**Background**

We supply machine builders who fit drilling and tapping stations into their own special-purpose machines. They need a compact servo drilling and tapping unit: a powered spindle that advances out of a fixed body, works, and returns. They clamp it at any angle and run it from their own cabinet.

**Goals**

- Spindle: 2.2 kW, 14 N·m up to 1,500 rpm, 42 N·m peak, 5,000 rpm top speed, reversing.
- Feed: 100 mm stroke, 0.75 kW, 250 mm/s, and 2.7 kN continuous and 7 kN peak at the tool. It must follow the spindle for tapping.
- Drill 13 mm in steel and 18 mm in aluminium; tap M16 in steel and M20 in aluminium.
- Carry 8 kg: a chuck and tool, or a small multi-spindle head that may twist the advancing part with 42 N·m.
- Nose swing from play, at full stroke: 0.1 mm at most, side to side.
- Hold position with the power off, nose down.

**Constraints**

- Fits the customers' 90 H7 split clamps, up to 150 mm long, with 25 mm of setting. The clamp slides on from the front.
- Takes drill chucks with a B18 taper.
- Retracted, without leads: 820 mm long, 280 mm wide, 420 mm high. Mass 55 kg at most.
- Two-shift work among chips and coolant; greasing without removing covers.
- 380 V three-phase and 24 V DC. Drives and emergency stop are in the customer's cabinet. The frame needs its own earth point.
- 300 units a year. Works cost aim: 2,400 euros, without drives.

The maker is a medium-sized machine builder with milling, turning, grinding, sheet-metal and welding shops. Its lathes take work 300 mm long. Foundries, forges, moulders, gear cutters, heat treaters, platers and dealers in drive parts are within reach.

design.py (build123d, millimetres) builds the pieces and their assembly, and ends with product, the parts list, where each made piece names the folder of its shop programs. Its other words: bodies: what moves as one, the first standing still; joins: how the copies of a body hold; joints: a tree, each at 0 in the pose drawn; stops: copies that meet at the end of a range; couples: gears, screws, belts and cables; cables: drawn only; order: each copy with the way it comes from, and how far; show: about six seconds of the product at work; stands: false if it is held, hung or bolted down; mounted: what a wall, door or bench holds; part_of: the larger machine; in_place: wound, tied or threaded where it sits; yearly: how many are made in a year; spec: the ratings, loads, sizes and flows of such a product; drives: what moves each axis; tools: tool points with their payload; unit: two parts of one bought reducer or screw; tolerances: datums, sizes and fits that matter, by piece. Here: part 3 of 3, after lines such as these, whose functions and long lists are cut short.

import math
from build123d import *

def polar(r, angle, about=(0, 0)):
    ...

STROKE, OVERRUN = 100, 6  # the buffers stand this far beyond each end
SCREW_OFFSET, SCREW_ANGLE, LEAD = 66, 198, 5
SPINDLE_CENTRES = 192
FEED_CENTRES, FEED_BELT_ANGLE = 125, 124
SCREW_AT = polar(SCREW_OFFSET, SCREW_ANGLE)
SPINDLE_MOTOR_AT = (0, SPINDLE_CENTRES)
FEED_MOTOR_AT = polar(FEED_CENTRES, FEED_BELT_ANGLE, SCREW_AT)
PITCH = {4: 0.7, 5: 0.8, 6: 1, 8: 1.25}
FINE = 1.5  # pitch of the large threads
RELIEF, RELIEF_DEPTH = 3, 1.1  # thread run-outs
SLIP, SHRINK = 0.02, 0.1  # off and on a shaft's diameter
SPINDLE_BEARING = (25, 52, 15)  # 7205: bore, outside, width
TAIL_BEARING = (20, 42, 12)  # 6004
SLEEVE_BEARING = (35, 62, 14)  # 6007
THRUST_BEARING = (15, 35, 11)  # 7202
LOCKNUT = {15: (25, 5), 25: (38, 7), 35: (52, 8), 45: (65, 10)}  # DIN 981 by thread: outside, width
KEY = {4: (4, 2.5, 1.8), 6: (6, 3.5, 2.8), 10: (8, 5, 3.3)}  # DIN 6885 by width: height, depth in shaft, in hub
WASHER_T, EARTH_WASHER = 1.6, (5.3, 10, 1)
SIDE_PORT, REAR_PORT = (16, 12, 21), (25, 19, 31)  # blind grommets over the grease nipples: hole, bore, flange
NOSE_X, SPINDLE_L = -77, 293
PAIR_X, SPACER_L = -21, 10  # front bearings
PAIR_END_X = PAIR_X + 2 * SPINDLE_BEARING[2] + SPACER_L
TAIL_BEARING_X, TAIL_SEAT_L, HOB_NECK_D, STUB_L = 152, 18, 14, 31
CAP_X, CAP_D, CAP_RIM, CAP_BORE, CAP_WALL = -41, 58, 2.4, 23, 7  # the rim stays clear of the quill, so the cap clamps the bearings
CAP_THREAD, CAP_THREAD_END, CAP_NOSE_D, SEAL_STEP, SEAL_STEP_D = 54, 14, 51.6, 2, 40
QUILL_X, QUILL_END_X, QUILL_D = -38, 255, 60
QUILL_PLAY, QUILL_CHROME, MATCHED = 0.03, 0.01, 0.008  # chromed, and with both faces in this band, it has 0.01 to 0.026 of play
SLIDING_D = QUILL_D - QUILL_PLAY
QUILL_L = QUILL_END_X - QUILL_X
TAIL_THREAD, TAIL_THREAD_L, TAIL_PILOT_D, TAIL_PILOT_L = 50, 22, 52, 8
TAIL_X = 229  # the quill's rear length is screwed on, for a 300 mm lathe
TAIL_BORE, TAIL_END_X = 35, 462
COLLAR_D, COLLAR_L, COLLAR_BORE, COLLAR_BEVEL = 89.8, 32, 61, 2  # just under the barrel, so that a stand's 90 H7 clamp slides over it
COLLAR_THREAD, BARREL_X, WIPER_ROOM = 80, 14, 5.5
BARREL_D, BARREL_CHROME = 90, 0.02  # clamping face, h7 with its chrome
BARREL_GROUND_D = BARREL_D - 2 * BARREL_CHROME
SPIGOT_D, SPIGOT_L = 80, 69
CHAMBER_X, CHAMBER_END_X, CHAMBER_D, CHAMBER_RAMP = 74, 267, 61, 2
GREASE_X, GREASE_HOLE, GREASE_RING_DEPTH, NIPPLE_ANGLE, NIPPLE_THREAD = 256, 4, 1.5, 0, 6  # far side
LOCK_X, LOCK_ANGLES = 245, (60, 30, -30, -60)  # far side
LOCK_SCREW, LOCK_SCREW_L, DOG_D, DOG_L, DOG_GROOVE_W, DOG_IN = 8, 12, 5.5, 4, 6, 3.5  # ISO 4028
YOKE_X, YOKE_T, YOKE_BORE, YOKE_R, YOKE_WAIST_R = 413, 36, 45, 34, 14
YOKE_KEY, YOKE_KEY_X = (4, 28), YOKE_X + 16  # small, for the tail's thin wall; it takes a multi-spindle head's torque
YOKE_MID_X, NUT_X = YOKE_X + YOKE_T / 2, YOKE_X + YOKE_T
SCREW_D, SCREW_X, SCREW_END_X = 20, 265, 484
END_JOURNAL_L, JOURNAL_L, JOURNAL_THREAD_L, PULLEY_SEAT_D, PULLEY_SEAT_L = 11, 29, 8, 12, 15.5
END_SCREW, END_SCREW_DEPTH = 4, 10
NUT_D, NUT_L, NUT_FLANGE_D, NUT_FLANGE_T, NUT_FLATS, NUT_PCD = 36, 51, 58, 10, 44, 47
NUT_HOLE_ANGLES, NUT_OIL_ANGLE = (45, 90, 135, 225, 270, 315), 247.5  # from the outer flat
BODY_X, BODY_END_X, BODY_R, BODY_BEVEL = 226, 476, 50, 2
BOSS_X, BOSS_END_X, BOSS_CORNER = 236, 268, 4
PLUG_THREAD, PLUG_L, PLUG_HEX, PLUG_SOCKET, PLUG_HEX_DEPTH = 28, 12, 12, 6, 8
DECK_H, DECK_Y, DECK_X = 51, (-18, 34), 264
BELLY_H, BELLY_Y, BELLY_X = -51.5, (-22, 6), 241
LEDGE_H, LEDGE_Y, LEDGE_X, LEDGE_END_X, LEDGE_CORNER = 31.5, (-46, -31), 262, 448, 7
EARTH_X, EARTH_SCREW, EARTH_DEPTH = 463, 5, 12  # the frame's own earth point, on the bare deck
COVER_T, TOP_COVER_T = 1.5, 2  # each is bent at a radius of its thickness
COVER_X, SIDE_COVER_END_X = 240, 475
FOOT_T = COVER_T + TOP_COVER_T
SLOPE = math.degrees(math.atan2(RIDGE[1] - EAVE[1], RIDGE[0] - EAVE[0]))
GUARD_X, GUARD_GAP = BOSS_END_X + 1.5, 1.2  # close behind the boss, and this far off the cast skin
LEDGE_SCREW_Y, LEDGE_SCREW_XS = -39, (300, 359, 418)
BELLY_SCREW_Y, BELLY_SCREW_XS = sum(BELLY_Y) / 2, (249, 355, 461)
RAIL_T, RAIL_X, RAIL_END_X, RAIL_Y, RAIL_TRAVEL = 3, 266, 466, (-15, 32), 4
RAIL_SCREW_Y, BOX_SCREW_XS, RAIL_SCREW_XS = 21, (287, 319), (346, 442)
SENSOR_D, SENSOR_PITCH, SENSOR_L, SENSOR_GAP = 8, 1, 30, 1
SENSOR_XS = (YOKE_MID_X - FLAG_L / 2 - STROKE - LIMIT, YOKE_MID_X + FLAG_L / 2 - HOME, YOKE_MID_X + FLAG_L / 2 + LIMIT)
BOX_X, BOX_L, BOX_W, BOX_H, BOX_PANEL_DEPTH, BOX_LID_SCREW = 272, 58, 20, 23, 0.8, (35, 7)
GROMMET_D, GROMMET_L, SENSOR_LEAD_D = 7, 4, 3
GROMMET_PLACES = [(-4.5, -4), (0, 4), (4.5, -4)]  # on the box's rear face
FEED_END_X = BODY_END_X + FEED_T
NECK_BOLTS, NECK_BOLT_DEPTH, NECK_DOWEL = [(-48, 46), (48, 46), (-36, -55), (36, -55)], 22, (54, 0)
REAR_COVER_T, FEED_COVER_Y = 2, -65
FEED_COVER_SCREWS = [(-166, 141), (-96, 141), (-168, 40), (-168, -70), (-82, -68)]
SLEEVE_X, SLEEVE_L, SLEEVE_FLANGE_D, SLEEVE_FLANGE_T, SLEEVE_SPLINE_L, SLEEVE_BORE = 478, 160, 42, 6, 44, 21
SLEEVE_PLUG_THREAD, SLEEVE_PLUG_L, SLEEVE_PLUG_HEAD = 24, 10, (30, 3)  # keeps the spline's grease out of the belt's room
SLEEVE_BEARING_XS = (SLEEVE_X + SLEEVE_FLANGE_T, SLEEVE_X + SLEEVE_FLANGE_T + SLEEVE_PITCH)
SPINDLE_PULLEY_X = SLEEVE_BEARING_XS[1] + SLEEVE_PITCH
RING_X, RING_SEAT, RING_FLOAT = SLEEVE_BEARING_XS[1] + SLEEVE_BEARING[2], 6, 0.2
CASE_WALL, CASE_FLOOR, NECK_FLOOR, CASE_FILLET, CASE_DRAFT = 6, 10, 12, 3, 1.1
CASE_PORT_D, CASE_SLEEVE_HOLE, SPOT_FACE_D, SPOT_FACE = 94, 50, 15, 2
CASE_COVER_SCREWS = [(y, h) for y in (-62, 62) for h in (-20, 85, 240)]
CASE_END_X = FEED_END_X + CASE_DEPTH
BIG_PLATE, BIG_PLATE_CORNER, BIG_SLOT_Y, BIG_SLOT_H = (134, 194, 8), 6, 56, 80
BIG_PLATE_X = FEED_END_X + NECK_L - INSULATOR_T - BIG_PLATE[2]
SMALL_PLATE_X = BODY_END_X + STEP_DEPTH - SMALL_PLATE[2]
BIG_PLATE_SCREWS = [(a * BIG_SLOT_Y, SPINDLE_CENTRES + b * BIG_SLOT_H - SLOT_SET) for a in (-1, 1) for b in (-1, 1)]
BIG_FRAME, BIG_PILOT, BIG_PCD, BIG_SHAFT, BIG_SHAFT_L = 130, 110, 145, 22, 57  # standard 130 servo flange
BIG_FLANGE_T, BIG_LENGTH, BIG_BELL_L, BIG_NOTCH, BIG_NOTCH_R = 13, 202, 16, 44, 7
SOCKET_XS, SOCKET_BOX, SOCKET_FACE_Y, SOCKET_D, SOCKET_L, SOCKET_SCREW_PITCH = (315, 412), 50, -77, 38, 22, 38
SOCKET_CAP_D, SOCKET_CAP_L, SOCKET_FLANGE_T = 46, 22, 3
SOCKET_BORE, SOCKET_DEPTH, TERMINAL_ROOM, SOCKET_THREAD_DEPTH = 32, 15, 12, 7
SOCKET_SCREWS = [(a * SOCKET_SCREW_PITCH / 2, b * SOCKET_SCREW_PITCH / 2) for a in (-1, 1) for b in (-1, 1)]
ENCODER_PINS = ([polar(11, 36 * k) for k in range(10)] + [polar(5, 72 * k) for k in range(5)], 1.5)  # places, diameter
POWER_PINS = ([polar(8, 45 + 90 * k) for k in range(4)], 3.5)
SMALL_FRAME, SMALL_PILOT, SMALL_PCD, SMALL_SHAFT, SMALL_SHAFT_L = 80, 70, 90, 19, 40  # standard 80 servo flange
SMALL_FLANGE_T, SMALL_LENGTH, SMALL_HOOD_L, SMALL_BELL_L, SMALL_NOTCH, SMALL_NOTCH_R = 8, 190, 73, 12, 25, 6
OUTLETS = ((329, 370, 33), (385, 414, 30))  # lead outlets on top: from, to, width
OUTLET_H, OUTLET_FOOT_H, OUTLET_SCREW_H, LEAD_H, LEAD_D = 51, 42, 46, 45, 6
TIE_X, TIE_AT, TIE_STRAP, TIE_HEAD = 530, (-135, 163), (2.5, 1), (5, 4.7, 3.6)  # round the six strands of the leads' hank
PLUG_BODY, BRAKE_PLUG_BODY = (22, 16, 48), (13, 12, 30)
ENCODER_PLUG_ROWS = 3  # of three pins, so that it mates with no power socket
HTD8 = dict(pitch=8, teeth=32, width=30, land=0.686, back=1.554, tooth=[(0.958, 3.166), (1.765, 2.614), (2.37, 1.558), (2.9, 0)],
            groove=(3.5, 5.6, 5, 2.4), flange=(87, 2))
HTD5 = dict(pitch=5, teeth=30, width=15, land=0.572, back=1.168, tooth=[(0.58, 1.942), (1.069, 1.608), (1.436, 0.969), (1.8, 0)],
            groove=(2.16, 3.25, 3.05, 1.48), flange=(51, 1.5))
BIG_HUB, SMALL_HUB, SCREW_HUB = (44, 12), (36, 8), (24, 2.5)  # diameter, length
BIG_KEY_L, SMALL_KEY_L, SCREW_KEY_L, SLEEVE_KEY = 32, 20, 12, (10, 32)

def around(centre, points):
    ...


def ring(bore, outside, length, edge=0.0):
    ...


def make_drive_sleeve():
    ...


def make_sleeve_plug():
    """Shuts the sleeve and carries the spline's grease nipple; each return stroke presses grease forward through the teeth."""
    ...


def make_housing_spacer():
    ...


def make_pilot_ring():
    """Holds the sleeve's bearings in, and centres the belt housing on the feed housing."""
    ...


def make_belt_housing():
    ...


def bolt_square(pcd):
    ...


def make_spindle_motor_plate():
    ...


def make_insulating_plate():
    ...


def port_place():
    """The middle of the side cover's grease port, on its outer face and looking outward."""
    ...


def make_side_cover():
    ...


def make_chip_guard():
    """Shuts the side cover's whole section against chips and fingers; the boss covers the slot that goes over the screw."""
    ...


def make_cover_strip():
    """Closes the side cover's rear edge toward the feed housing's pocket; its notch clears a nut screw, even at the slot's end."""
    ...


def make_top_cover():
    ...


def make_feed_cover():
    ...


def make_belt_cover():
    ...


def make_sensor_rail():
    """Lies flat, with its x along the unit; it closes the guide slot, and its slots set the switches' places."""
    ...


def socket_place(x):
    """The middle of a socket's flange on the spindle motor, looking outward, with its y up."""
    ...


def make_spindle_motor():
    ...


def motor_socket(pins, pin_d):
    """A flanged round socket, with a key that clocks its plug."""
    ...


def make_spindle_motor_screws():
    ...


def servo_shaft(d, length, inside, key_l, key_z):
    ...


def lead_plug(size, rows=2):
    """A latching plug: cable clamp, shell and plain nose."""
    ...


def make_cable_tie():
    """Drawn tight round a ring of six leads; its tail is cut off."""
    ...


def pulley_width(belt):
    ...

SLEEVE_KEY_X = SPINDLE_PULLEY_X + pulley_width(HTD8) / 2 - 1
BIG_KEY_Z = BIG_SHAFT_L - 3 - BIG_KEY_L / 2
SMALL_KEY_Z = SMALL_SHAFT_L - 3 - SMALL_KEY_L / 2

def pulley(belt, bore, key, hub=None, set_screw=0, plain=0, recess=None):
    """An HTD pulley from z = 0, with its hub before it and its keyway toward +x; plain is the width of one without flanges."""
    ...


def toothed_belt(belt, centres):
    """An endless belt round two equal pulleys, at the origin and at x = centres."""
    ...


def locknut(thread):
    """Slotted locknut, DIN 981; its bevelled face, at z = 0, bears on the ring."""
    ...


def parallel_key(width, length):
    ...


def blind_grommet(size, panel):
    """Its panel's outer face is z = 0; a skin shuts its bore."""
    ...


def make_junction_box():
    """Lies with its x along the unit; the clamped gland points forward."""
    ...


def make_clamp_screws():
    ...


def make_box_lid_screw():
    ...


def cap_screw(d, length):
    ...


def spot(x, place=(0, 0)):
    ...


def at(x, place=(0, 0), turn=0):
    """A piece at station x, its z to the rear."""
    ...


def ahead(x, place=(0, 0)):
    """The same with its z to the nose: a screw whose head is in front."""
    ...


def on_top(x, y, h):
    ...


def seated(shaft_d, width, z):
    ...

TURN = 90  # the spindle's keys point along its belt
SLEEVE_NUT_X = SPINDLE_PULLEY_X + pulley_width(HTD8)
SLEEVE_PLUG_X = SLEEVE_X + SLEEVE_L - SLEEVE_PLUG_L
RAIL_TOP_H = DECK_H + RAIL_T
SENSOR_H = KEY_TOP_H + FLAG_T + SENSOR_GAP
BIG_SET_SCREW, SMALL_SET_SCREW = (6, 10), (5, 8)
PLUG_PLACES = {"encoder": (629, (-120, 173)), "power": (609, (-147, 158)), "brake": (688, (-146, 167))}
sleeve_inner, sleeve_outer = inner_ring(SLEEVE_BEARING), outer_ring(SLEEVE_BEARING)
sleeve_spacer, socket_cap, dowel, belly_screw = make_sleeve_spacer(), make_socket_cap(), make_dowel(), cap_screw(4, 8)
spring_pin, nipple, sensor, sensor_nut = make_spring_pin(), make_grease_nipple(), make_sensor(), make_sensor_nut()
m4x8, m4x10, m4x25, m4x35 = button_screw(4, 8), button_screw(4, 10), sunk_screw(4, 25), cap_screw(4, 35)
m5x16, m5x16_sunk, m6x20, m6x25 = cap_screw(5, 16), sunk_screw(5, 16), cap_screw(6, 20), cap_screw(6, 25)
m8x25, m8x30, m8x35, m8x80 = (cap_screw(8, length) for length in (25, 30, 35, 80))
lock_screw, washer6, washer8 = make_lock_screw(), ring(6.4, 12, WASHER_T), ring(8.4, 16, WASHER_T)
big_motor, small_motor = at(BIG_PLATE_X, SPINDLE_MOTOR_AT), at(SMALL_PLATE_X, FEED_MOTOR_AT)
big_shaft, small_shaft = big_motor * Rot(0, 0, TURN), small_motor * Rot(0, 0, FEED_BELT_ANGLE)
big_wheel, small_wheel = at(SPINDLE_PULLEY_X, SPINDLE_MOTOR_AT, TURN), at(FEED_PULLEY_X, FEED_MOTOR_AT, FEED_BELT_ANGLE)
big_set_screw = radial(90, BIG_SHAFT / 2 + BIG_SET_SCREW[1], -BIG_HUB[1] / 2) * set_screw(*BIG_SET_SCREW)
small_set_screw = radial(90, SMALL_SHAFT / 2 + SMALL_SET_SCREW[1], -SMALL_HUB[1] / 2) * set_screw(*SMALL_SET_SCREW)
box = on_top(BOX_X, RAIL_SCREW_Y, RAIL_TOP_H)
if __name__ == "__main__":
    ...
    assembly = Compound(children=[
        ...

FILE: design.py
        small_shaft * seated(SMALL_SHAFT, 6, SMALL_KEY_Z) * parallel_key(6, SMALL_KEY_L),  # Feed motor key-1
        small_wheel * pulley(HTD5, SMALL_SHAFT, 6, SMALL_HUB, SMALL_SET_SCREW[0]),  # Feed motor pulley-1
        small_wheel * small_set_screw,  # Feed pulley set screw, thread lock-1
        *[ahead(SMALL_PLATE_X - SMALL_FLANGE_T, p) * m5x16 for p in around(FEED_MOTOR_AT, bolt_square(SMALL_PCD))],  # Feed motor screw
        at(*PLUG_PLACES["encoder"]) * lead_plug(PLUG_BODY, ENCODER_PLUG_ROWS),  # Encoder plug-1
        at(*PLUG_PLACES["power"]) * lead_plug(PLUG_BODY),  # Power plug-1
        at(*PLUG_PLACES["brake"]) * Rot(-12, 0, 0) * lead_plug(BRAKE_PLUG_BODY),  # Brake plug-1
        at(TIE_X - TIE_STRAP[0] / 2, TIE_AT) * make_cable_tie(),  # Cable tie-1
        at(FEED_END_X) * make_feed_cover(),  # Feed cover-1

        at(SLEEVE_X, turn=TURN) * make_drive_sleeve(),  # Drive sleeve-1
        *[at(x) * sleeve_inner for x in SLEEVE_BEARING_XS],  # Sleeve bearing inner ring
        *[at(x) * sleeve_outer for x in SLEEVE_BEARING_XS],  # Sleeve bearing outer ring
        *[at(x + SLEEVE_BEARING[2]) * sleeve_spacer for x in SLEEVE_BEARING_XS],  # Sleeve spacer
        at(SLEEVE_BEARING_XS[0] + SLEEVE_BEARING[2]) * make_housing_spacer(),  # Housing spacer-1
        at(RING_X + RING_FLOAT) * make_pilot_ring(),  # Pilot ring-1
        at(0, turn=TURN) * seated(SLEEVE_BEARING[0], SLEEVE_KEY[0], SLEEVE_KEY_X) * parallel_key(*SLEEVE_KEY),  # Sleeve key-1
        at(SPINDLE_PULLEY_X, turn=TURN) * pulley(HTD8, SLEEVE_BEARING[0], SLEEVE_KEY[0]),  # Sleeve pulley-1
        at(SLEEVE_NUT_X) * locknut(SLEEVE_BEARING[0]),  # Sleeve locknut-1
        at(SLEEVE_PLUG_X) * make_sleeve_plug(),  # Sleeve plug-1
        at(SLEEVE_X + SLEEVE_L + SLEEVE_PLUG_HEAD[1]) * nipple,  # Grease nipple-3
        at(SPINDLE_PULLEY_X, turn=TURN) * toothed_belt(HTD8, SPINDLE_CENTRES),  # Spindle belt-1

        at(FEED_END_X) * make_belt_housing(),  # Belt housing-1
        *[at(FEED_END_X + NECK_FLOOR - SPOT_FACE, p) * m8x30 for p in NECK_BOLTS],  # Housing bolt
        at(BIG_PLATE_X + BIG_PLATE[2], SPINDLE_MOTOR_AT) * make_insulating_plate(),  # Insulating plate-1
        big_motor * make_spindle_motor_plate(),  # Spindle motor plate-1
        *[ahead(BIG_PLATE_X, p) * washer8 for p in BIG_PLATE_SCREWS],  # Spindle plate washer
        *[ahead(BIG_PLATE_X - WASHER_T, p) * m8x35 for p in BIG_PLATE_SCREWS],  # Spindle plate screw
        big_motor * make_spindle_motor(),  # Spindle motor-1
        big_motor * make_spindle_motor_screws(),  # Spindle motor case screws-1
        big_motor * socket_place(SOCKET_XS[0]) * motor_socket(*ENCODER_PINS),  # Encoder socket-1
        big_motor * socket_place(SOCKET_XS[1]) * motor_socket(*POWER_PINS),  # Power socket-1
        *[big_motor * socket_place(x) * Pos(*p) * m4x8 for x in SOCKET_XS for p in SOCKET_SCREWS],  # Socket screw, thread lock
        *[big_motor * socket_place(x) * socket_cap for x in SOCKET_XS],  # Socket cap
        big_shaft * servo_shaft(BIG_SHAFT, BIG_SHAFT_L, BIG_FLANGE_T + 20, BIG_KEY_L, BIG_KEY_Z),  # Spindle motor shaft-1
        big_shaft * seated(BIG_SHAFT, 6, BIG_KEY_Z) * parallel_key(6, BIG_KEY_L),  # Spindle motor key-1
        big_wheel * pulley(HTD8, BIG_SHAFT, 6, BIG_HUB, BIG_SET_SCREW[0], plain=pulley_width(HTD8)),  # Spindle motor pulley-1
        big_wheel * big_set_screw,  # Spindle pulley set screw, thread lock-1
        *[ahead(BIG_PLATE_X - BIG_FLANGE_T, p) * m8x25 for p in around(SPINDLE_MOTOR_AT, bolt_square(BIG_PCD))],  # Spindle motor screw
        at(CASE_END_X) * make_belt_cover(),  # Belt cover-1
        at(CASE_END_X + REAR_COVER_T) * blind_grommet(REAR_PORT, REAR_COVER_T),  # Rear port grommet-1

        on_top(RAIL_X, 0, DECK_H) * make_sensor_rail(),  # Sensor rail-1
        *[on_top(x, 0, SENSOR_H) * sensor for x in SENSOR_XS],  # Proximity switch
        *[on_top(x, 0, RAIL_TOP_H) * sensor_nut for x in SENSOR_XS],  # Switch nut
        box * make_junction_box(),  # Junction box-1
        box * make_clamp_screws(),  # Gland clamp screws-1
        box * make_box_lid_screw(),  # Box lid screw-1
        *[on_top(x, RAIL_SCREW_Y, RAIL_TOP_H + BOX_H) * m4x35 for x in BOX_SCREW_XS],  # Box screw
        on_top(EARTH_X, RAIL_SCREW_Y, DECK_H) * ring(*EARTH_WASHER),  # Earth washer-1
        on_top(EARTH_X, RAIL_SCREW_Y, DECK_H + EARTH_WASHER[2]) * cap_screw(EARTH_SCREW, 10),  # Earth screw-1
        at(COVER_X) * make_side_cover(),  # Side cover-1
        at(GUARD_X) * make_chip_guard(),  # Chip guard-1
        at(SIDE_COVER_END_X - COVER_T) * make_cover_strip(),  # Cover strip-1
        at(COVER_X) * port_place() * blind_grommet(SIDE_PORT, COVER_T),  # Side port grommet-1
        at(COVER_X) * make_top_cover(),  # Top cover-1
        *[on_top(x, BELLY_SCREW_Y, BELLY_H - COVER_T) * Rot(180, 0, 0) * belly_screw for x in BELLY_SCREW_XS],  # Belly screw
        *[on_top(x, LEDGE_SCREW_Y, LEDGE_H + FOOT_T) * m4x10 for x in LEDGE_SCREW_XS],  # Cover screw
        *[on_top(x, RAIL_SCREW_Y, RAIL_TOP_H) * m4x10 for x in RAIL_SCREW_XS],  # Cover screw
        *[at(FEED_END_X + REAR_COVER_T, p) * m4x10 for p in FEED_COVER_SCREWS],  # Cover screw
        *[at(CASE_END_X + REAR_COVER_T, p) * m4x10 for p in CASE_COVER_SCREWS],  # Cover screw
    ])


# ================================================================ product
def made(folder, material, finish, **more):
    return {"folder": folder, "material": material, "finish": finish, **more}


def bought(name, material, finish, grams, **more):
    return {"bought": name, "material": material, "finish": finish, "grams": grams, **more}


def standard(name, finish="blackened steel"):
    return {"bought": name, "finish": finish}


def thread(male, d, pitch, start, end):
    ends = [list(p) if isinstance(p, tuple) else [0, 0, p] for p in (start, end)]
    return {"male": male, "d": d, "pitch": pitch, "from": ends[0], "to": ends[1]}


def bearing_pieces(name, kind, grams):
    return {f"{name} {ring_name} ring": bought(kind, "bearing steel", "ground steel", round(grams * share))
            for ring_name, share in (("inner", 0.3), ("outer", 0.7))}


def locknut_piece(size, d, pitch, grams):
    return bought(f"bearing locknut KM{size} M{d}x{pitch}, self-locking", "steel C45", "blackened steel", grams,
                  threads=[thread(False, d, pitch, 0, LOCKNUT[d][1])])


def key_piece(width, length):
    height = KEY[width][0]
    return bought(f"parallel key DIN6885 A {width} x {height} x {length}, steel C45", "steel C45", "bright steel", round(width * height * length * 0.0075, 1))


def copies(name, count, first=1):
    return [f"{name}-{k}" for k in range(first, first + count)]


def put(names, way, travel, **more):
    return {"put": [names] if isinstance(names, str) else names, "from": list(way), "travel": travel, **more}


def bearing_step(name, k, way, travel):
    return put([f"{name} inner ring-{k}", f"{name} outer ring-{k}"], way, travel)


def sideways(angle):
    return [0, *polar(1, angle)]


def lead(*points):
    """A cable's way over the frame: each point is (x, y, h), and it runs on toward the next."""
    spots = [spot(x, (y, h)) for x, y, h in points]
    ways = [[b - a for a, b in zip(spots[max(k - 1, 0)], spots[min(k + 1, len(spots) - 1)])] for k in range(len(spots))]
    return [["frame", p, [round(v / math.hypot(*way), 3) for v in way]] for p, way in zip(spots, ways)]


FRONT, REAR, UP, DOWN, NEAR = (-1, 0, 0), (1, 0, 0), (0, 0, 1), (0, 0, -1), (0, -1, 0)
SPINDLE_SERVO = ("AC servo motor 2.2 kW 380 V 13 A, 130 flange, 14 N m, peak 42 N m, base speed 1500, top speed 5000 rpm, "
                 "65 V per 1000 rpm, with 2500-line encoder and thermal protector")
FEED_SERVO = ("AC servo motor 1 kW 380 V 3.1 A, 80 flange, 3.2 N m, peak 9.6 N m, 3000 rpm, "
              "with encoder, thermal protector, 3 N m brake 24 V and flying leads")
BALL_SCREW = f"ball screw and nut 20 x 5, thread {SCREW_END_X - SCREW_X} long, 15.2 kN, ends machined"
JUNCTION_BOX = "switch junction box with 9 terminals 24 V 2 A and clamp gland"
HOUSING_PAINT, BODY_PAINT, BLACK = "#e4e4e6 paint", "#b9b7b4 paint", "#141414 paint"
LEAD_AT = (FEED_MOTOR_AT[0], FEED_MOTOR_AT[1] + LEAD_H)
SENSOR_TOP_H, BOX_END_X = SENSOR_H + SENSOR_L, BOX_X + BOX_L + GROMMET_L
GROMMETS = around((RAIL_SCREW_Y, RAIL_TOP_H + BOX_H / 2), GROMMET_PLACES)
STRANDS = {a: (TIE_X, *polar(LEAD_D, a, TIE_AT)) for a in range(0, 360, 60)}
SCREW_L = SCREW_END_X - SCREW_X
SCREW_ALL_L = SCREW_L + JOURNAL_L + PULLEY_SEAT_L

product = {
    "name": "Dual-servo drilling and tapping unit",
    "yearly": 300,
    "pieces": {  # the A356 castings are heat-treated to T6, and the 42CrMo4 bar comes quenched and tempered
        "Body": made("body", "aluminium A356", BODY_PAINT, threads=[
            thread(False, PLUG_THREAD, FINE, (*SCREW_AT, BOSS_X - BODY_X), (*SCREW_AT, BOSS_X - BODY_X + PLUG_L + 2))]),
        "Barrel": made("barrel", "steel C45", "chrome", threads=[thread(True, COLLAR_THREAD, FINE, 0, COLLAR_L - BARREL_X - RELIEF)]),
        "Collar": made("collar", "steel C45", "blackened steel", threads=[thread(False, COLLAR_THREAD, FINE, BARREL_X + RELIEF, COLLAR_L)]),
        "Boss plug": made("boss_plug", "free-cutting steel 11SMnPb30", "blackened steel", threads=[thread(True, PLUG_THREAD, FINE, 0, PLUG_L)]),
        "Quill": made("quill", "steel C45", "chrome", threads=[
            thread(False, CAP_THREAD, FINE, 0, PAIR_X - QUILL_X - 1 - RELIEF),
            thread(False, TAIL_THREAD, FINE, QUILL_L - TAIL_PILOT_L - TAIL_THREAD_L + RELIEF, QUILL_L - TAIL_PILOT_L)]),
        "Nose cap": made("nose_cap", "steel C45", "#4a4341 blackened steel", threads=[thread(True, CAP_THREAD, FINE, CAP_RIM + RELIEF, CAP_THREAD_END)]),
        "Quill tail": made("quill_tail", "steel C45", "chrome", threads=[
            thread(True, TAIL_THREAD, FINE, 0, QUILL_END_X - TAIL_X - TAIL_PILOT_L + 1 - RELIEF),
            thread(True, YOKE_BORE, FINE, NUT_X + 1 - TAIL_X, TAIL_END_X - TAIL_X)]),
        "Spindle": made("spindle", "alloy steel 42CrMo4", "ground steel"),
        "Inner spacer": made("inner_spacer", "steel C45", "ground steel"),
        "Outer spacer": made("outer_spacer", "steel C45", "ground steel"),
        "Spline coupling": made("spline_coupling", "alloy steel 42CrMo4", "blackened steel"),
        "Spline shaft": made("spline_shaft", "alloy steel 42CrMo4", "steel"),
        "Drive sleeve": made("drive_sleeve", "alloy steel 42CrMo4", "ground steel", threads=[
            thread(False, SLEEVE_PLUG_THREAD, FINE, SLEEVE_L - SLEEVE_PLUG_L, SLEEVE_L)]),
        "Sleeve spacer": made("sleeve_spacer", "steel C45", "steel"),
        "Housing spacer": made("housing_spacer", "steel C45", "steel"),
        "Pilot ring": made("pilot_ring", "steel C45", "steel"),
        "Yoke": made("yoke", "steel C45", "blackened steel"),
        "Guide key": made("guide_key", "phosphor bronze", "bronze"),
        "Sensor flag": made("sensor_flag", "mild steel S235", "zinc steel"),
        "Buffer": made("buffer", "TPU", "black rubber"),  # both 90 Shore A
        "Bearing retainer": made("bearing_retainer", "steel C45", "blackened steel"),
        "Feed housing": made("feed_housing", "aluminium 6061-T6", HOUSING_PAINT),
        "Belt housing": made("belt_housing", "aluminium A356", HOUSING_PAINT),
        "Spindle motor plate": made("spindle_motor_plate", "mild steel S235", "blackened steel"),
        "Feed motor plate": made("feed_motor_plate", "mild steel S235", "blackened steel"),
        "Insulating plate": made("insulating_plate", "phenolic laminate", "#5a3a32 plastic"),
        "Side cover": made("side_cover", "steel DC01", BLACK),
        "Top cover": made("top_cover", "steel DC01", BLACK),
        "Feed cover": made("feed_cover", "steel DC01", BLACK),
        "Belt cover": made("belt_cover", "steel DC01", HOUSING_PAINT),
        "Sensor rail": made("sensor_rail", "mild steel S235", "blackened steel"),
        "Chip guard": made("chip_guard", "steel DC01", BLACK),
        "Cover strip": made("cover_strip", "steel DC01", BLACK),
        "Rear buffer": made("rear_buffer", "TPU", "black rubber"),
        "Sleeve plug": made("sleeve_plug", "free-cutting steel 11SMnPb30", "blackened steel", threads=[
            thread(True, SLEEVE_PLUG_THREAD, FINE, 0, SLEEVE_PLUG_L - RELIEF)]),

        # The sockets with their caps and screws, and the three plugs, come fitted to their motors
        "Spindle motor": bought(SPINDLE_SERVO, "aluminium", BLACK, 11500, threads=[
            thread(False, 4, PITCH[4], *[tuple((socket_place(x) * Pos(*p, -SOCKET_FLANGE_T - depth)).position) for depth in (0, SOCKET_THREAD_DEPTH)])
            for x in SOCKET_XS for p in SOCKET_SCREWS]),

        "Spindle motor shaft": bought(SPINDLE_SERVO, "steel C45", "ground steel", 270),
        "Spindle motor case screws": bought(SPINDLE_SERVO, "steel", "zinc steel", 13),
        "Encoder socket": bought("keyed round flange connector, 15 pins, 60 V 5 A", "aluminium", BLACK, 55),
        "Power socket": bought("keyed round flange connector, power inlet with earth, 4 pins, 500 V 46 A", "aluminium", BLACK, 55),
        "Socket cap": bought("push-on dust cap with strap, 38 bore", "TPE", "#38383c plastic", 10),
        "Feed motor": bought(FEED_SERVO, "aluminium", BLACK, 3500),
        "Feed motor shaft": bought(FEED_SERVO, "steel C45", "ground steel", 150),
        "Feed motor case screws": bought(FEED_SERVO, "steel", "zinc steel", 12),
        "Encoder plug": bought("keyed latching plug with cable clamp, 9 pins, 30 V 3 A", "PA6", "black plastic", 16),
        "Power plug": bought("keyed latching plug with cable clamp, 6 pins, 600 V 15 A", "PA6", "black plastic", 18),
        "Brake plug": bought("keyed latching plug, small, 30 V 5 A", "PA6", "black plastic", 4),
        "Cable tie": bought("cable tie 2.5 x 100, nylon, 80 N", "PA6", "black plastic", 0.3, flexible=True),
        "Ball screw": bought(BALL_SCREW, "bearing steel", "bright steel", 545, threads=[
            thread(True, THRUST_BEARING[0], 1, SCREW_L + JOURNAL_L - JOURNAL_THREAD_L, SCREW_L + JOURNAL_L),
            thread(False, END_SCREW, PITCH[END_SCREW], SCREW_ALL_L - END_SCREW_DEPTH, SCREW_ALL_L)]),
        "Ball nut": bought(BALL_SCREW, "bearing steel", "grey steel", 338, threads=[
            thread(False, NIPPLE_THREAD, 1, *[(*polar(NUT_FLANGE_D / 2 - depth, NUT_OIL_ANGLE), NUT_FLANGE_T / 2) for depth in (0, 7.5)])]),
        "Spindle belt": bought("timing belt HTD 8M, 8 mm pitch, 30 wide, endless, 640 long, 80 teeth", "rubber", "black rubber", 92, flexible=True),
        "Feed belt": bought("timing belt HTD 5M, 5 mm pitch, 15 wide, endless, 400 long, 80 teeth", "rubber", "black rubber", 20, flexible=True),
        "Spindle motor pulley": bought("plain timing pulley HTD 8M, 32 teeth, 30 mm belt, bore 22, keyway", "aluminium 6061", "aluminium", 450, threads=[
            thread(False, BIG_SET_SCREW[0], 1, (0, BIG_SHAFT / 2, -BIG_HUB[1] / 2), (0, BIG_HUB[0] / 2, -BIG_HUB[1] / 2))]),
        "Sleeve pulley": bought("timing pulley HTD 8M, 32 teeth, 30 mm belt, bore 35, keyway 10", "aluminium 6061", "aluminium", 370),
        "Feed motor pulley": bought("timing pulley HTD 5M, 30 teeth, 15 mm belt, bore 19, keyway", "aluminium 6061", "aluminium", 88, threads=[
            thread(False, SMALL_SET_SCREW[0], 0.8, (0, SMALL_SHAFT / 2, -SMALL_HUB[1] / 2), (0, SMALL_HUB[0] / 2, -SMALL_HUB[1] / 2))]),
        "Screw pulley": bought("plain timing pulley HTD 5M, 30 teeth, 15 mm belt, bore 12, keyway, recessed", "aluminium 6061", "aluminium", 66),
        **bearing_pieces("Spindle bearing", "angular contact ball bearing 7205 P5, 25 x 52 x 15, matched, greased", 128),
        **bearing_pieces("Thrust bearing", "angular contact ball bearing 7202-2RS, 15 x 35 x 11, matched, greased and sealed", 45),
        **bearing_pieces("Sleeve bearing", "ball bearing 6007-2RS, 35 x 62 x 14", 155),
        "Tail bearing inner ring": {"bought": "BEARING 6004"},  # this and the 6000 are shielded and greased, 2Z
        "Tail bearing outer ring": {"bought": "BEARING 6004"},
        "End bearing inner ring": {"bought": "BEARING 6000"},
        "End bearing outer ring": {"bought": "BEARING 6000"},
        "Spindle locknut": locknut_piece(5, 25, FINE, 25),
        "Sleeve locknut": locknut_piece(7, 35, FINE, 53),
        "Yoke locknut": locknut_piece(9, 45, FINE, 119),
        "Screw locknut": locknut_piece(2, 15, 1, 10),
        "Nose seal": bought("rotary shaft seal 30 x 47 x 7, type A, fkm", "rubber FKM", "black rubber", 16),
        "Wiper": bought("rod wiper 60 x 68 x 5, nbr", "rubber NBR", "black rubber", 4),
        "Spindle circlip": bought("shaft circlip DIN 471 20 x 1.2, groove 19 x 1.3", "spring steel", "blackened spring steel", 1.3, flexible=True),
        "Screw circlip": bought("shaft circlip DIN 471 10 x 1, groove 9.6 x 1.1", "spring steel", "blackened spring steel", 0.4, flexible=True),
        "Spindle motor key": key_piece(6, BIG_KEY_L),
        "Feed motor key": key_piece(6, SMALL_KEY_L),
        "Sleeve key": key_piece(*SLEEVE_KEY),
        "Screw key": key_piece(4, SCREW_KEY_L),
        "Yoke key": key_piece(*YOKE_KEY),
        "Dowel": bought("hardened dowel pin 6 m6 x 20, steel, ISO 8734", "hardened steel, 60 HRC", "ground steel", 4.4),
        "Spring pin": bought("heavy spring pin ISO 8752, 5 dia, 28 long", "spring steel", "oiled spring steel", 2.6),
        "Grease nipple": bought("grease nipple M6, DIN 71412 A, straight", "zinc steel", "zinc steel", 3.1, threads=[thread(True, 6, 1, -5.5, 0)]),
        "Side port grommet": bought("rubber grommet, blind, for a 16 mm hole, 16 x 12, 1.5 mm panel", "rubber NBR", "black rubber", 1.5),
        "Rear port grommet": bought("rubber grommet, blind, for a 25 mm hole, 25 x 19, 2 mm panel", "rubber NBR", "black rubber", 3),
        "Proximity switch": bought("inductive proximity switch M8x1, flush, PNP normally closed 24 V 0.2 A, 2 mm range", "stainless steel 304",
                                   "#5c5d61 steel", 15, threads=[thread(True, SENSOR_D, SENSOR_PITCH, 0, SENSOR_L - 4)]),
        "Switch nut": standard("ISO4035 M8x1", "zinc steel"),
        "Junction box": bought(JUNCTION_BOX, "PA6", "black plastic", 40),
        "Gland clamp screws": bought(JUNCTION_BOX, "brass", "brass", 3),
        "Box lid screw": bought(JUNCTION_BOX, "steel", "zinc steel", 1),
        "Pulley washer": bought("large or penny washer M4, 20 x 1.2, zinc steel", "steel", "zinc steel", 2.7),
        "Barrel set screw, thread lock": bought("dog point set screw ISO 4028, M8 x 12, 45H", "alloy steel", "blackened steel", 3.3,
                                                threads=[thread(True, LOCK_SCREW, PITCH[LOCK_SCREW], DOG_L - LOCK_SCREW_L, 0)]),
        "Spindle pulley set screw, thread lock": standard("ISO4026 M6x10"),
        "Feed pulley set screw, thread lock": standard("ISO4026 M5x8"),
        "Key screw, thread lock": standard("ISO10642 M4x25"),
        "Retainer screw, thread lock": standard("ISO10642 M5x16"),
        "Pulley screw, thread lock": standard("ISO7380 M4x10"),
        "Earth screw": standard("ISO4762 M5x10", "zinc steel"),
        "Earth washer": standard("ISO7089 M5", "zinc steel"),
        "Socket screw, thread lock": standard("ISO7380 M4x8", "zinc steel"),
        "Belly screw": standard("ISO4762 M4x8"),
        "Cover screw": standard("ISO7380 M4x10"),
        "Box screw": standard("ISO4762 M4x35"),
        "Feed motor screw": standard("ISO4762 M5x16"),
        "Nut screw, thread lock": standard("ISO4762 M6x20"),
        "Feed plate screw": standard("ISO4762 M6x25"),
        "Spindle motor screw": standard("ISO4762 M8x25"),
        "Housing bolt": standard("ISO4762 M8x30"),
        "Spindle plate screw": standard("ISO4762 M8x35"),
        "Body bolt": standard("ISO4762 M8x80"),
        "Feed plate washer": standard("ISO7089 M6"),
        "Spindle plate washer": standard("ISO7089 M8"),
    },
    "bodies": {
        "frame": ["Body-1"],
        "quill": ["Quill-1", "Nose cap-1", "Nose seal-1", "Quill tail-1", *copies("Spindle bearing outer ring", 2), "Outer spacer-1",
                  "Tail bearing outer ring-1", "Yoke key-1", "Buffer-1", "Yoke-1", "Yoke locknut-1", "Guide key-1", "Sensor flag-1",
                  *copies("Key screw, thread lock", 2), "Ball nut-1", *copies("Nut screw, thread lock", 6), "Grease nipple-2"],
        "spindle": ["Spindle-1", *copies("Spindle bearing inner ring", 2), "Inner spacer-1", "Spindle locknut-1", "Tail bearing inner ring-1",
                    "Spindle circlip-1", "Spline coupling-1", "Spline shaft-1", *copies("Spring pin", 2)],
        "sleeve": ["Drive sleeve-1", *copies("Sleeve bearing inner ring", 2), *copies("Sleeve spacer", 2), "Sleeve key-1", "Sleeve pulley-1",
                   "Sleeve locknut-1", "Sleeve plug-1", "Grease nipple-3"],
        "spindle rotor": ["Spindle motor shaft-1", "Spindle motor key-1", "Spindle motor pulley-1", "Spindle pulley set screw, thread lock-1"],
        "screw": ["Ball screw-1", "End bearing inner ring-1", "Screw circlip-1", *copies("Thrust bearing inner ring", 2), "Screw locknut-1",
                  "Screw key-1", "Screw pulley-1", "Pulley washer-1", "Pulley screw, thread lock-1"],
        "feed rotor": ["Feed motor shaft-1", "Feed motor key-1", "Feed motor pulley-1", "Feed pulley set screw, thread lock-1"],
    },
    "joins": [
        ["Barrel-1", "Body-1", "press"],  # shrunk in, with the body at 150 C
        ["Nose seal-1", "Nose cap-1", "press"], ["Wiper-1", "Collar-1", "press"],
        ["Quill tail-1", "Quill-1", "glue"],  # retaining compound on pilot and thread; tightened to 150 N m, held in split clamps
        ["Spline coupling-1", "Spindle-1", "press"], ["Spline coupling-1", "Spline shaft-1", "press"],
        ["Buffer-1", "Quill tail-1", "press"], ["Rear buffer-1", "Feed housing-1", "glue"],
        ["Side port grommet-1", "Side cover-1", "snap"], ["Rear port grommet-1", "Belt cover-1", "snap"],
        ["Chip guard-1", "Side cover-1", "weld"], ["Cover strip-1", "Side cover-1", "weld"],  # TIG tacks from inside
        ["Dowel-1", "Body-1", "press"], ["Dowel-2", "Body-1", "press"], ["Dowel-3", "Feed housing-1", "press"],
        ["Spring pin-1", "Spline coupling-1", "press"], ["Spring pin-2", "Spline coupling-1", "press"],
        ["Spindle circlip-1", "Spindle-1", "snap"], ["Screw circlip-1", "Ball screw-1", "snap"],
        ["Socket cap-1", "Encoder socket-1", "press"], ["Socket cap-2", "Power socket-1", "press"],
    ],
    "joints": [
        {"name": "feed", "type": "slide", "on": "frame", "moves": "quill", "at": spot(BARREL_X), "axis": FRONT, "range": [-OVERRUN, STROKE + OVERRUN]},
        {"name": "spindle", "type": "hinge", "on": "quill", "moves": "spindle", "at": spot(PAIR_X), "axis": REAR},
        {"name": "sleeve", "type": "hinge", "on": "frame", "moves": "sleeve", "at": spot(SLEEVE_X), "axis": REAR},
        {"name": "spindle rotor", "type": "hinge", "on": "frame", "moves": "spindle rotor", "at": spot(BIG_PLATE_X, SPINDLE_MOTOR_AT), "axis": REAR},
        {"name": "screw", "type": "hinge", "on": "frame", "moves": "screw", "at": spot(SCREW_END_X, SCREW_AT), "axis": REAR},
        {"name": "feed rotor", "type": "hinge", "on": "frame", "moves": "feed rotor", "at": spot(SMALL_PLATE_X, FEED_MOTOR_AT), "axis": REAR},
    ],
    # From a limit switch the drive stops a rapid feed in 2 mm. If it fails to, the buffers do, before the key meets the slot's end.
    "stops": [{"joint": "feed", "at": STROKE + OVERRUN, "between": ["Buffer-1", "Barrel-1"]},
              {"joint": "feed", "at": -OVERRUN, "between": ["Yoke locknut-1", "Rear buffer-1"]}],
    "couples": [
        # no gears: the sleeve drives the shaft through a sliding spline
        {"follows": "sleeve", "drive": "spindle", "ratio": 1, "between": ["Drive sleeve-1", "Spline shaft-1"]},
        {"follows": "spindle rotor", "drive": "sleeve", "between": ["Spindle motor pulley-1", "Sleeve pulley-1"], "belt": "Spindle belt-1"},
        {"follows": "screw", "drive": "feed", "ratio": 360 / LEAD, "between": ["Ball screw-1", "Ball nut-1"], "unit": True},
        {"follows": "feed rotor", "drive": "screw", "between": ["Feed motor pulley-1", "Screw pulley-1"], "belt": "Feed belt-1"},
    ],
    # Both belts are 1 : 1. The 5 mm lead makes 250 mm/s of 3000 rpm, and of 3.2 N m at 90 % it makes 3600 N at the nut;
    # friction and weight leave at least 2700 N of that at the tool. The feed drive is set to hold the motor's peak to 7.2 N m. The spindle has its 14 N m up to 1500 rpm, and 2.2 kW from there to 5000 rpm,
    # where the winding gives 325 V against the drive's 380 V.
    "drives": [
        {"joint": "feed", "by": ["Feed motor-1", "Feed motor shaft-1"], "rated": 2700, "peak": 7000, "speed": 250, "brake": True},
        {"joint": "spindle", "by": ["Spindle motor-1", "Spindle motor shaft-1"], "rated": 14, "peak": 42, "speed": 30000, "brake": False},
    ],
    "tools": [{"on": "Spindle-1", "at": spot(NOSE_X), "payload_kg": 8}],  # an estimate, for a chuck or a small multi-spindle head
    # The machine's cabinet holds the earth-leakage breaker, the fuses, a self-holding contactor, both drives with a braking resistor,
    # the 24 V supply and the PLC. The emergency stop, or a loss of supply, opens the contactor and drops the brake.
    # Protective earth: a core in each power cable to its motor, and a lug of its own under the earth screw to the frame.
    # 380 V three-phase, 13 A (39 A peak): spindle drive -> power socket -> winding leads -> spindle motor, with earth.
    # 380 V three-phase, 3.1 A (7 A peak): feed drive -> power plug -> power lead -> feed motor, with earth.
    # 24 V DC, 0.5 A: the feed drive's brake relay -> brake plug -> two cores of the power lead -> brake.
    # 5 V DC, 0.3 A from each drive: encoder socket -> spindle encoder; encoder plug -> encoder lead -> feed encoder.
    # 24 V DC, 0.2 A: the feed drive's own limit and home inputs (1 ms) -> gland and terminals of the junction box
    # -> a three-core lead each -> front limit, home and rear limit switch. A broken lead reads as a limit.
    "cables": [
        *[{"d": d, "finish": "black rubber", "through": lead(
            *[(x, SOCKET_FACE_Y + SOCKET_FLANGE_T + depth, SPINDLE_CENTRES) for depth in (0, TERMINAL_ROOM)])}
          for x, d in zip(SOCKET_XS, (6, 10))],
        {"d": LEAD_D, "finish": "black rubber", "through": lead(
            (OUTLETS[0][1] - 1, *LEAD_AT), (392, -133, 143), (445, -136, 152), (499, -143, 157), STRANDS[240], (547, -144, 156),
            (579, -155, 152), (597, -134, 151), (582, -111, 156), (551, -119, 163), STRANDS[0], (499, -124, 168), (466, -122, 197),
            (431, -121, 205), (415, -124, 184), (431, -128, 162), (488, -129, 169), STRANDS[60], (580, -125, 171),
            (PLUG_PLACES["encoder"][0], *PLUG_PLACES["encoder"][1]))},
        {"d": LEAD_D, "finish": "black rubber", "through": lead(
            (OUTLETS[1][1] - 1, *LEAD_AT), (464, -129, 146), (501, -128, 158), STRANDS[300], (554, -118, 155), (578, -117, 156),
            (590, -134, 163), (580, -151, 171), (556, -152, 173), STRANDS[120], (501, -143, 177), (469, -143, 199), (440, -145, 202),
            (427, -146, 182), (442, -146, 161), (490, -144, 164), STRANDS[180], (570, -150, 161),
            (PLUG_PLACES["power"][0], *PLUG_PLACES["power"][1]))},
        {"d": 3, "finish": "white plastic", "through": lead(
            (PLUG_PLACES["power"][0] + 20, -147, 165), (660, -146, 170), (PLUG_PLACES["brake"][0], *PLUG_PLACES["brake"][1]))},
        {"d": SENSOR_LEAD_D, "finish": "black rubber", "through": lead(
            (SENSOR_XS[0], 0, SENSOR_TOP_H), (SENSOR_XS[0] + 1, 0, 89), (SENSOR_XS[0] + 9, 0, 99), (340, 1, 101), (362, 4, 92),
            (371, 9, 76), (362, 15, 63), (BOX_END_X + 12, *GROMMETS[0]), (BOX_END_X, *GROMMETS[0]))},
        *[{"d": SENSOR_LEAD_D, "finish": "black rubber", "through": lead(
            (x, 0, SENSOR_TOP_H), (x - 1, 0, 89), (x - 9, side / 2, 99), (x - 24, side, 99), (385, y, h + 12), (BOX_END_X + 18, y, h),
            (BOX_END_X, y, h))} for x, side, (y, h) in zip(SENSOR_XS[1:], (2, 16), GROMMETS[1:])],
    ],
    "order": [  # nose cap, collar, boss plug and sleeve plug go in with thread lock
        {"group": "spindle", "steps": [
            {"put": ["Spindle-1"]},
            bearing_step("Spindle bearing", 1, REAR, 250), put("Inner spacer-1", REAR, 240), put("Outer spacer-1", REAR, 240),
            bearing_step("Spindle bearing", 2, REAR, 230), put("Spindle locknut-1", REAR, 210),
            bearing_step("Tail bearing", 1, REAR, 80), put("Spindle circlip-1", REAR, 60),
            # Once the coupling is pressed on, a drill is run through each pin's hole
            put("Spline coupling-1", REAR, 40), put("Spring pin-1", UP, 40), put("Spline shaft-1", REAR, 40), put("Spring pin-2", UP, 40)]},
        {"group": "nose cap", "steps": [{"put": ["Nose cap-1"]}, put("Nose seal-1", REAR, 20)]},
        {"group": "quill", "steps": [
            {"put": ["Quill-1"]}, put("Quill tail-1", REAR, 35),  # the pair is then lapped as one, to suit its barrel
            put("@spindle", FRONT, 680), put("@nose cap", FRONT, 70), put("Yoke key-1", sideways(0), 15)]},
        {"group": "collar", "steps": [{"put": ["Collar-1"]}, put("Wiper-1", REAR, 35)]},
        {"group": "sleeve", "steps": [
            {"put": ["Drive sleeve-1"]}, bearing_step("Sleeve bearing", 1, REAR, 165), put("Sleeve spacer-1", REAR, 150),
            put("Housing spacer-1", REAR, 150),
            bearing_step("Sleeve bearing", 2, REAR, 120), put("Sleeve spacer-2", REAR, 105), put("Sleeve key-1", UP, 20),
            put("Sleeve plug-1", REAR, 20), put("Grease nipple-3", REAR, 15)]},
        {"group": "feed housing", "steps": [{"put": ["Feed housing-1"]}, put("Rear buffer-1", FRONT, 15)]},
        {"group": "feed motor", "steps": [
            {"put": ["Feed motor-1", "Feed motor shaft-1", "Feed motor case screws-1"]}, put("Feed motor plate-1", REAR, 50),
            put(copies("Feed motor screw", 4), FRONT, 200), put("Feed motor key-1", sideways(FEED_BELT_ANGLE), 20),
            put("Feed motor pulley-1", REAR, 35), put("Feed pulley set screw, thread lock-1", sideways(FEED_BELT_ANGLE + 90), 40)]},
        {"group": "spindle motor", "steps": [
            {"put": ["Spindle motor-1", "Spindle motor shaft-1", "Spindle motor case screws-1"]},
            put(["Encoder socket-1", "Power socket-1"], NEAR, 15), put(copies("Socket screw, thread lock", 8), NEAR, 35),
            put(copies("Socket cap", 2), NEAR, 30),
            put("Spindle motor plate-1", REAR, 70), put(copies("Spindle motor screw", 4), FRONT, 280), put("Spindle motor key-1", UP, 20),
            put("Spindle motor pulley-1", REAR, 50), put("Spindle pulley set screw, thread lock-1", NEAR, 60),
            put("Insulating plate-1", REAR, 75)]},
        # Both belts are endless: each is laid over its flanged pulley and slid onto the plain one with the motor let down
        {"group": "spindle belt", "steps": [{"put": ["Sleeve pulley-1"]}, {"put": ["Spindle belt-1"], "in_place": "wound"}]},
        {"group": "side cover", "steps": [{"put": ["Side cover-1"]}, put("Chip guard-1", FRONT, 40), put("Cover strip-1", REAR, 15), put("Side port grommet-1", sideways(SLOPE + 90), 10)]},
        {"group": "belt cover", "steps": [{"put": ["Belt cover-1"]}, put("Rear port grommet-1", REAR, 10)]},
        {"put": ["Body-1"]},
        put("Barrel-1", FRONT, 80),  # with its oil groove roughly upward
        *[put(f"Barrel set screw, thread lock-{k + 1}", sideways(a), 25) for k, a in enumerate(LOCK_ANGLES)],
        # Once the body is cold, the rear land is honed back to size, guided in the front land, and the bore is washed out
        put("Grease nipple-1", sideways(NIPPLE_ANGLE), 20),
        put("@quill", FRONT, 620), put("@collar", FRONT, 120),
        put("Buffer-1", REAR, 230), put("Yoke-1", REAR, 220), put("Yoke locknut-1", REAR, 185),
        put("Guide key-1", UP, 30), put("Sensor flag-1", UP, 20), put(copies("Key screw, thread lock", 2), UP, 40),
        put(["Ball screw-1", "Ball nut-1"], REAR, 380),
        put(copies("Nut screw, thread lock", 6), REAR, 60),  # run in loosely
        put("Grease nipple-2", sideways(SCREW_ANGLE + NUT_OIL_ANGLE), 50),
        bearing_step("End bearing", 1, FRONT, 40), put("Screw circlip-1", FRONT, 35), put("Boss plug-1", FRONT, 25),
        put(copies("Dowel", 2), REAR, 25), put("@feed housing", REAR, 165), put(copies("Body bolt", 4), REAR, 100),
        bearing_step("Thrust bearing", 1, REAR, 70), bearing_step("Thrust bearing", 2, REAR, 60), put("Screw locknut-1", REAR, 50),
        # The nut has now found the screw's line: its screws are tightened through the access holes, which the retainer then covers.
        put("Bearing retainer-1", REAR, 50), put(copies("Retainer screw, thread lock", 4), REAR, 55),
        {"put": ["Screw key-1"], "path": [[0, *polar(6, FEED_BELT_ANGLE)], [40, 0, 0]]},
        put("Screw pulley-1", REAR, 45), put("Pulley washer-1", REAR, 20), put("Pulley screw, thread lock-1", REAR, 30),
        put("@sleeve", REAR, 155), put("Pilot ring-1", REAR, 90),
        put("@feed motor", FRONT, 80), {"put": ["Feed belt-1"], "in_place": "wound"},
        put(copies("Feed plate washer", 4), FRONT, 30), put(copies("Feed plate screw", 4), FRONT, 50),
        put("Dowel-3", REAR, 25), put("Belt housing-1", REAR, 115), put(copies("Housing bolt", 4), REAR, 140),
        put("Earth washer-1", UP, 10), put("Earth screw-1", UP, 25),
        put("Sensor rail-1", UP, 20), put(copies("Cover screw", 2, 4), UP, 25),
        put(copies("Proximity switch", 3), UP, 20), put(copies("Switch nut", 3), UP, 35),
        put(["Junction box-1", "Gland clamp screws-1", "Box lid screw-1"], UP, 40), put(copies("Box screw", 2), UP, 45),
        put("@side cover", NEAR, 110), put(copies("Belly screw", 3), DOWN, 20),
        put("Top cover-1", UP, 100), put(copies("Cover screw", 3), UP, 90),
        {"put": ["@spindle motor"], "path": [[-75, 0, 0], [0, 0, 220]]},
        put(copies("Spindle plate washer", 4), FRONT, 30), put(copies("Spindle plate screw", 4), FRONT, 50),
        put("@spindle belt", REAR, 95), put("Sleeve locknut-1", REAR, 60),
        put("Feed cover-1", NEAR, 120), put(copies("Cover screw", 5, 6), REAR, 25),
        put("@belt cover", REAR, 20), put(copies("Cover screw", 6, 11), REAR, 25),
        put("Encoder plug-1", REAR, 30), put("Power plug-1", REAR, 30), put("Brake plug-1", REAR, 30),
        {"put": ["Cable tie-1"], "in_place": "tied"},
    ],
    "show": [
        {"move": {"feed": STROKE - 9, "spindle": 720}, "seconds": 1.5},
        {"move": {"feed": STROKE, "spindle": 2880}, "seconds": 2, "steady": True},
        {"move": {"feed": STROKE - 9, "spindle": 720}, "seconds": 1.5, "steady": True},
        {"move": {"feed": 0, "spindle": 0}, "seconds": 1.2},
    ],
    "tolerances": {
        "Barrel": {"datums": [[BARREL_GROUND_D / 2, 0, 100], [(BARREL_D + SPIGOT_D) / 4, 0, BODY_X - BARREL_X]],
                   "features": [{"at": [BARREL_GROUND_D / 2, 0, 100], "size": "h7", "ra": 0.4},
                                {"at": [0, QUILL_D / 2, (CHAMBER_X - BARREL_X) / 2], "size": [0, MATCHED], "ra": 0.4},
                                {"at": [0, QUILL_D / 2, CHAMBER_END_X - BARREL_X + 10], "size": [0, MATCHED], "ra": 0.4},
                                *({"at": [0, (SPIGOT_D + SHRINK) / 2, x - BARREL_X], "size": "js5"}
                                  for x in ((BODY_X + LOCK_X) / 2, (LOCK_X + GREASE_X) / 2, CHAMBER_END_X + 10))]},
        "Body": {"datums": [[0, (SPIGOT_D / 2 + BODY_R) / 2, 0]], "features": [{"at": [0, SPIGOT_D / 2, SPIGOT_L / 2], "size": "JS6"}]},
        "Quill tail": {"datums": [[SLIDING_D / 2, 0, 100]],
                       "features": [{"at": [SLIDING_D / 2, 0, 100], "size": [-MATCHED, 0], "ra": 0.2},
                                    {"at": [(TAIL_PILOT_D - SLIP) / 2, 0, QUILL_END_X - TAIL_X - 3], "size": [0, MATCHED], "position": 0.012}]},
        "Quill": {"datums": [[SLIDING_D / 2, 0, 100]],
                  "features": [{"at": [SLIDING_D / 2, 0, 100], "size": [-MATCHED, 0], "ra": 0.2},
                               {"at": [TAIL_PILOT_D / 2, 0, QUILL_L - 3], "size": "JS5", "position": 0.012},
                               {"at": [SPINDLE_BEARING[1] / 2, 0, PAIR_END_X - QUILL_X - 5], "size": "H6", "position": 0.01},
                               {"at": [TAIL_BEARING[1] / 2, 0, TAIL_BEARING_X - QUILL_X + 5], "size": "H6", "position": 0.01}]},
        "Spindle": {"datums": [[SPINDLE_BEARING[0] / 2, 0, PAIR_X - NOSE_X + 5]],
                    "features": [{"at": [SPINDLE_BEARING[0] / 2, 0, PAIR_X - NOSE_X + 5], "size": "js5", "ra": 0.4},
                                 {"at": [TAIL_BEARING[0] / 2, 0, TAIL_BEARING_X - NOSE_X + 5], "size": "js5", "position": 0.015}]},
    },
    "stands": False,
    "mounted": ["Barrel-1"],
    "part_of": "drilling and tapping machine",
    "spec": {
        "grams": 46000,
        "volts": 380, "watts": 3200, "mates": [["Spindle-1", "M8"]],
        "loads": [{"on": "Spindle-1", "newtons": 2700, "way": REAR, "at": spot(NOSE_X)}, {"joint": "spindle", "newton_metres": 42}],
    },
}
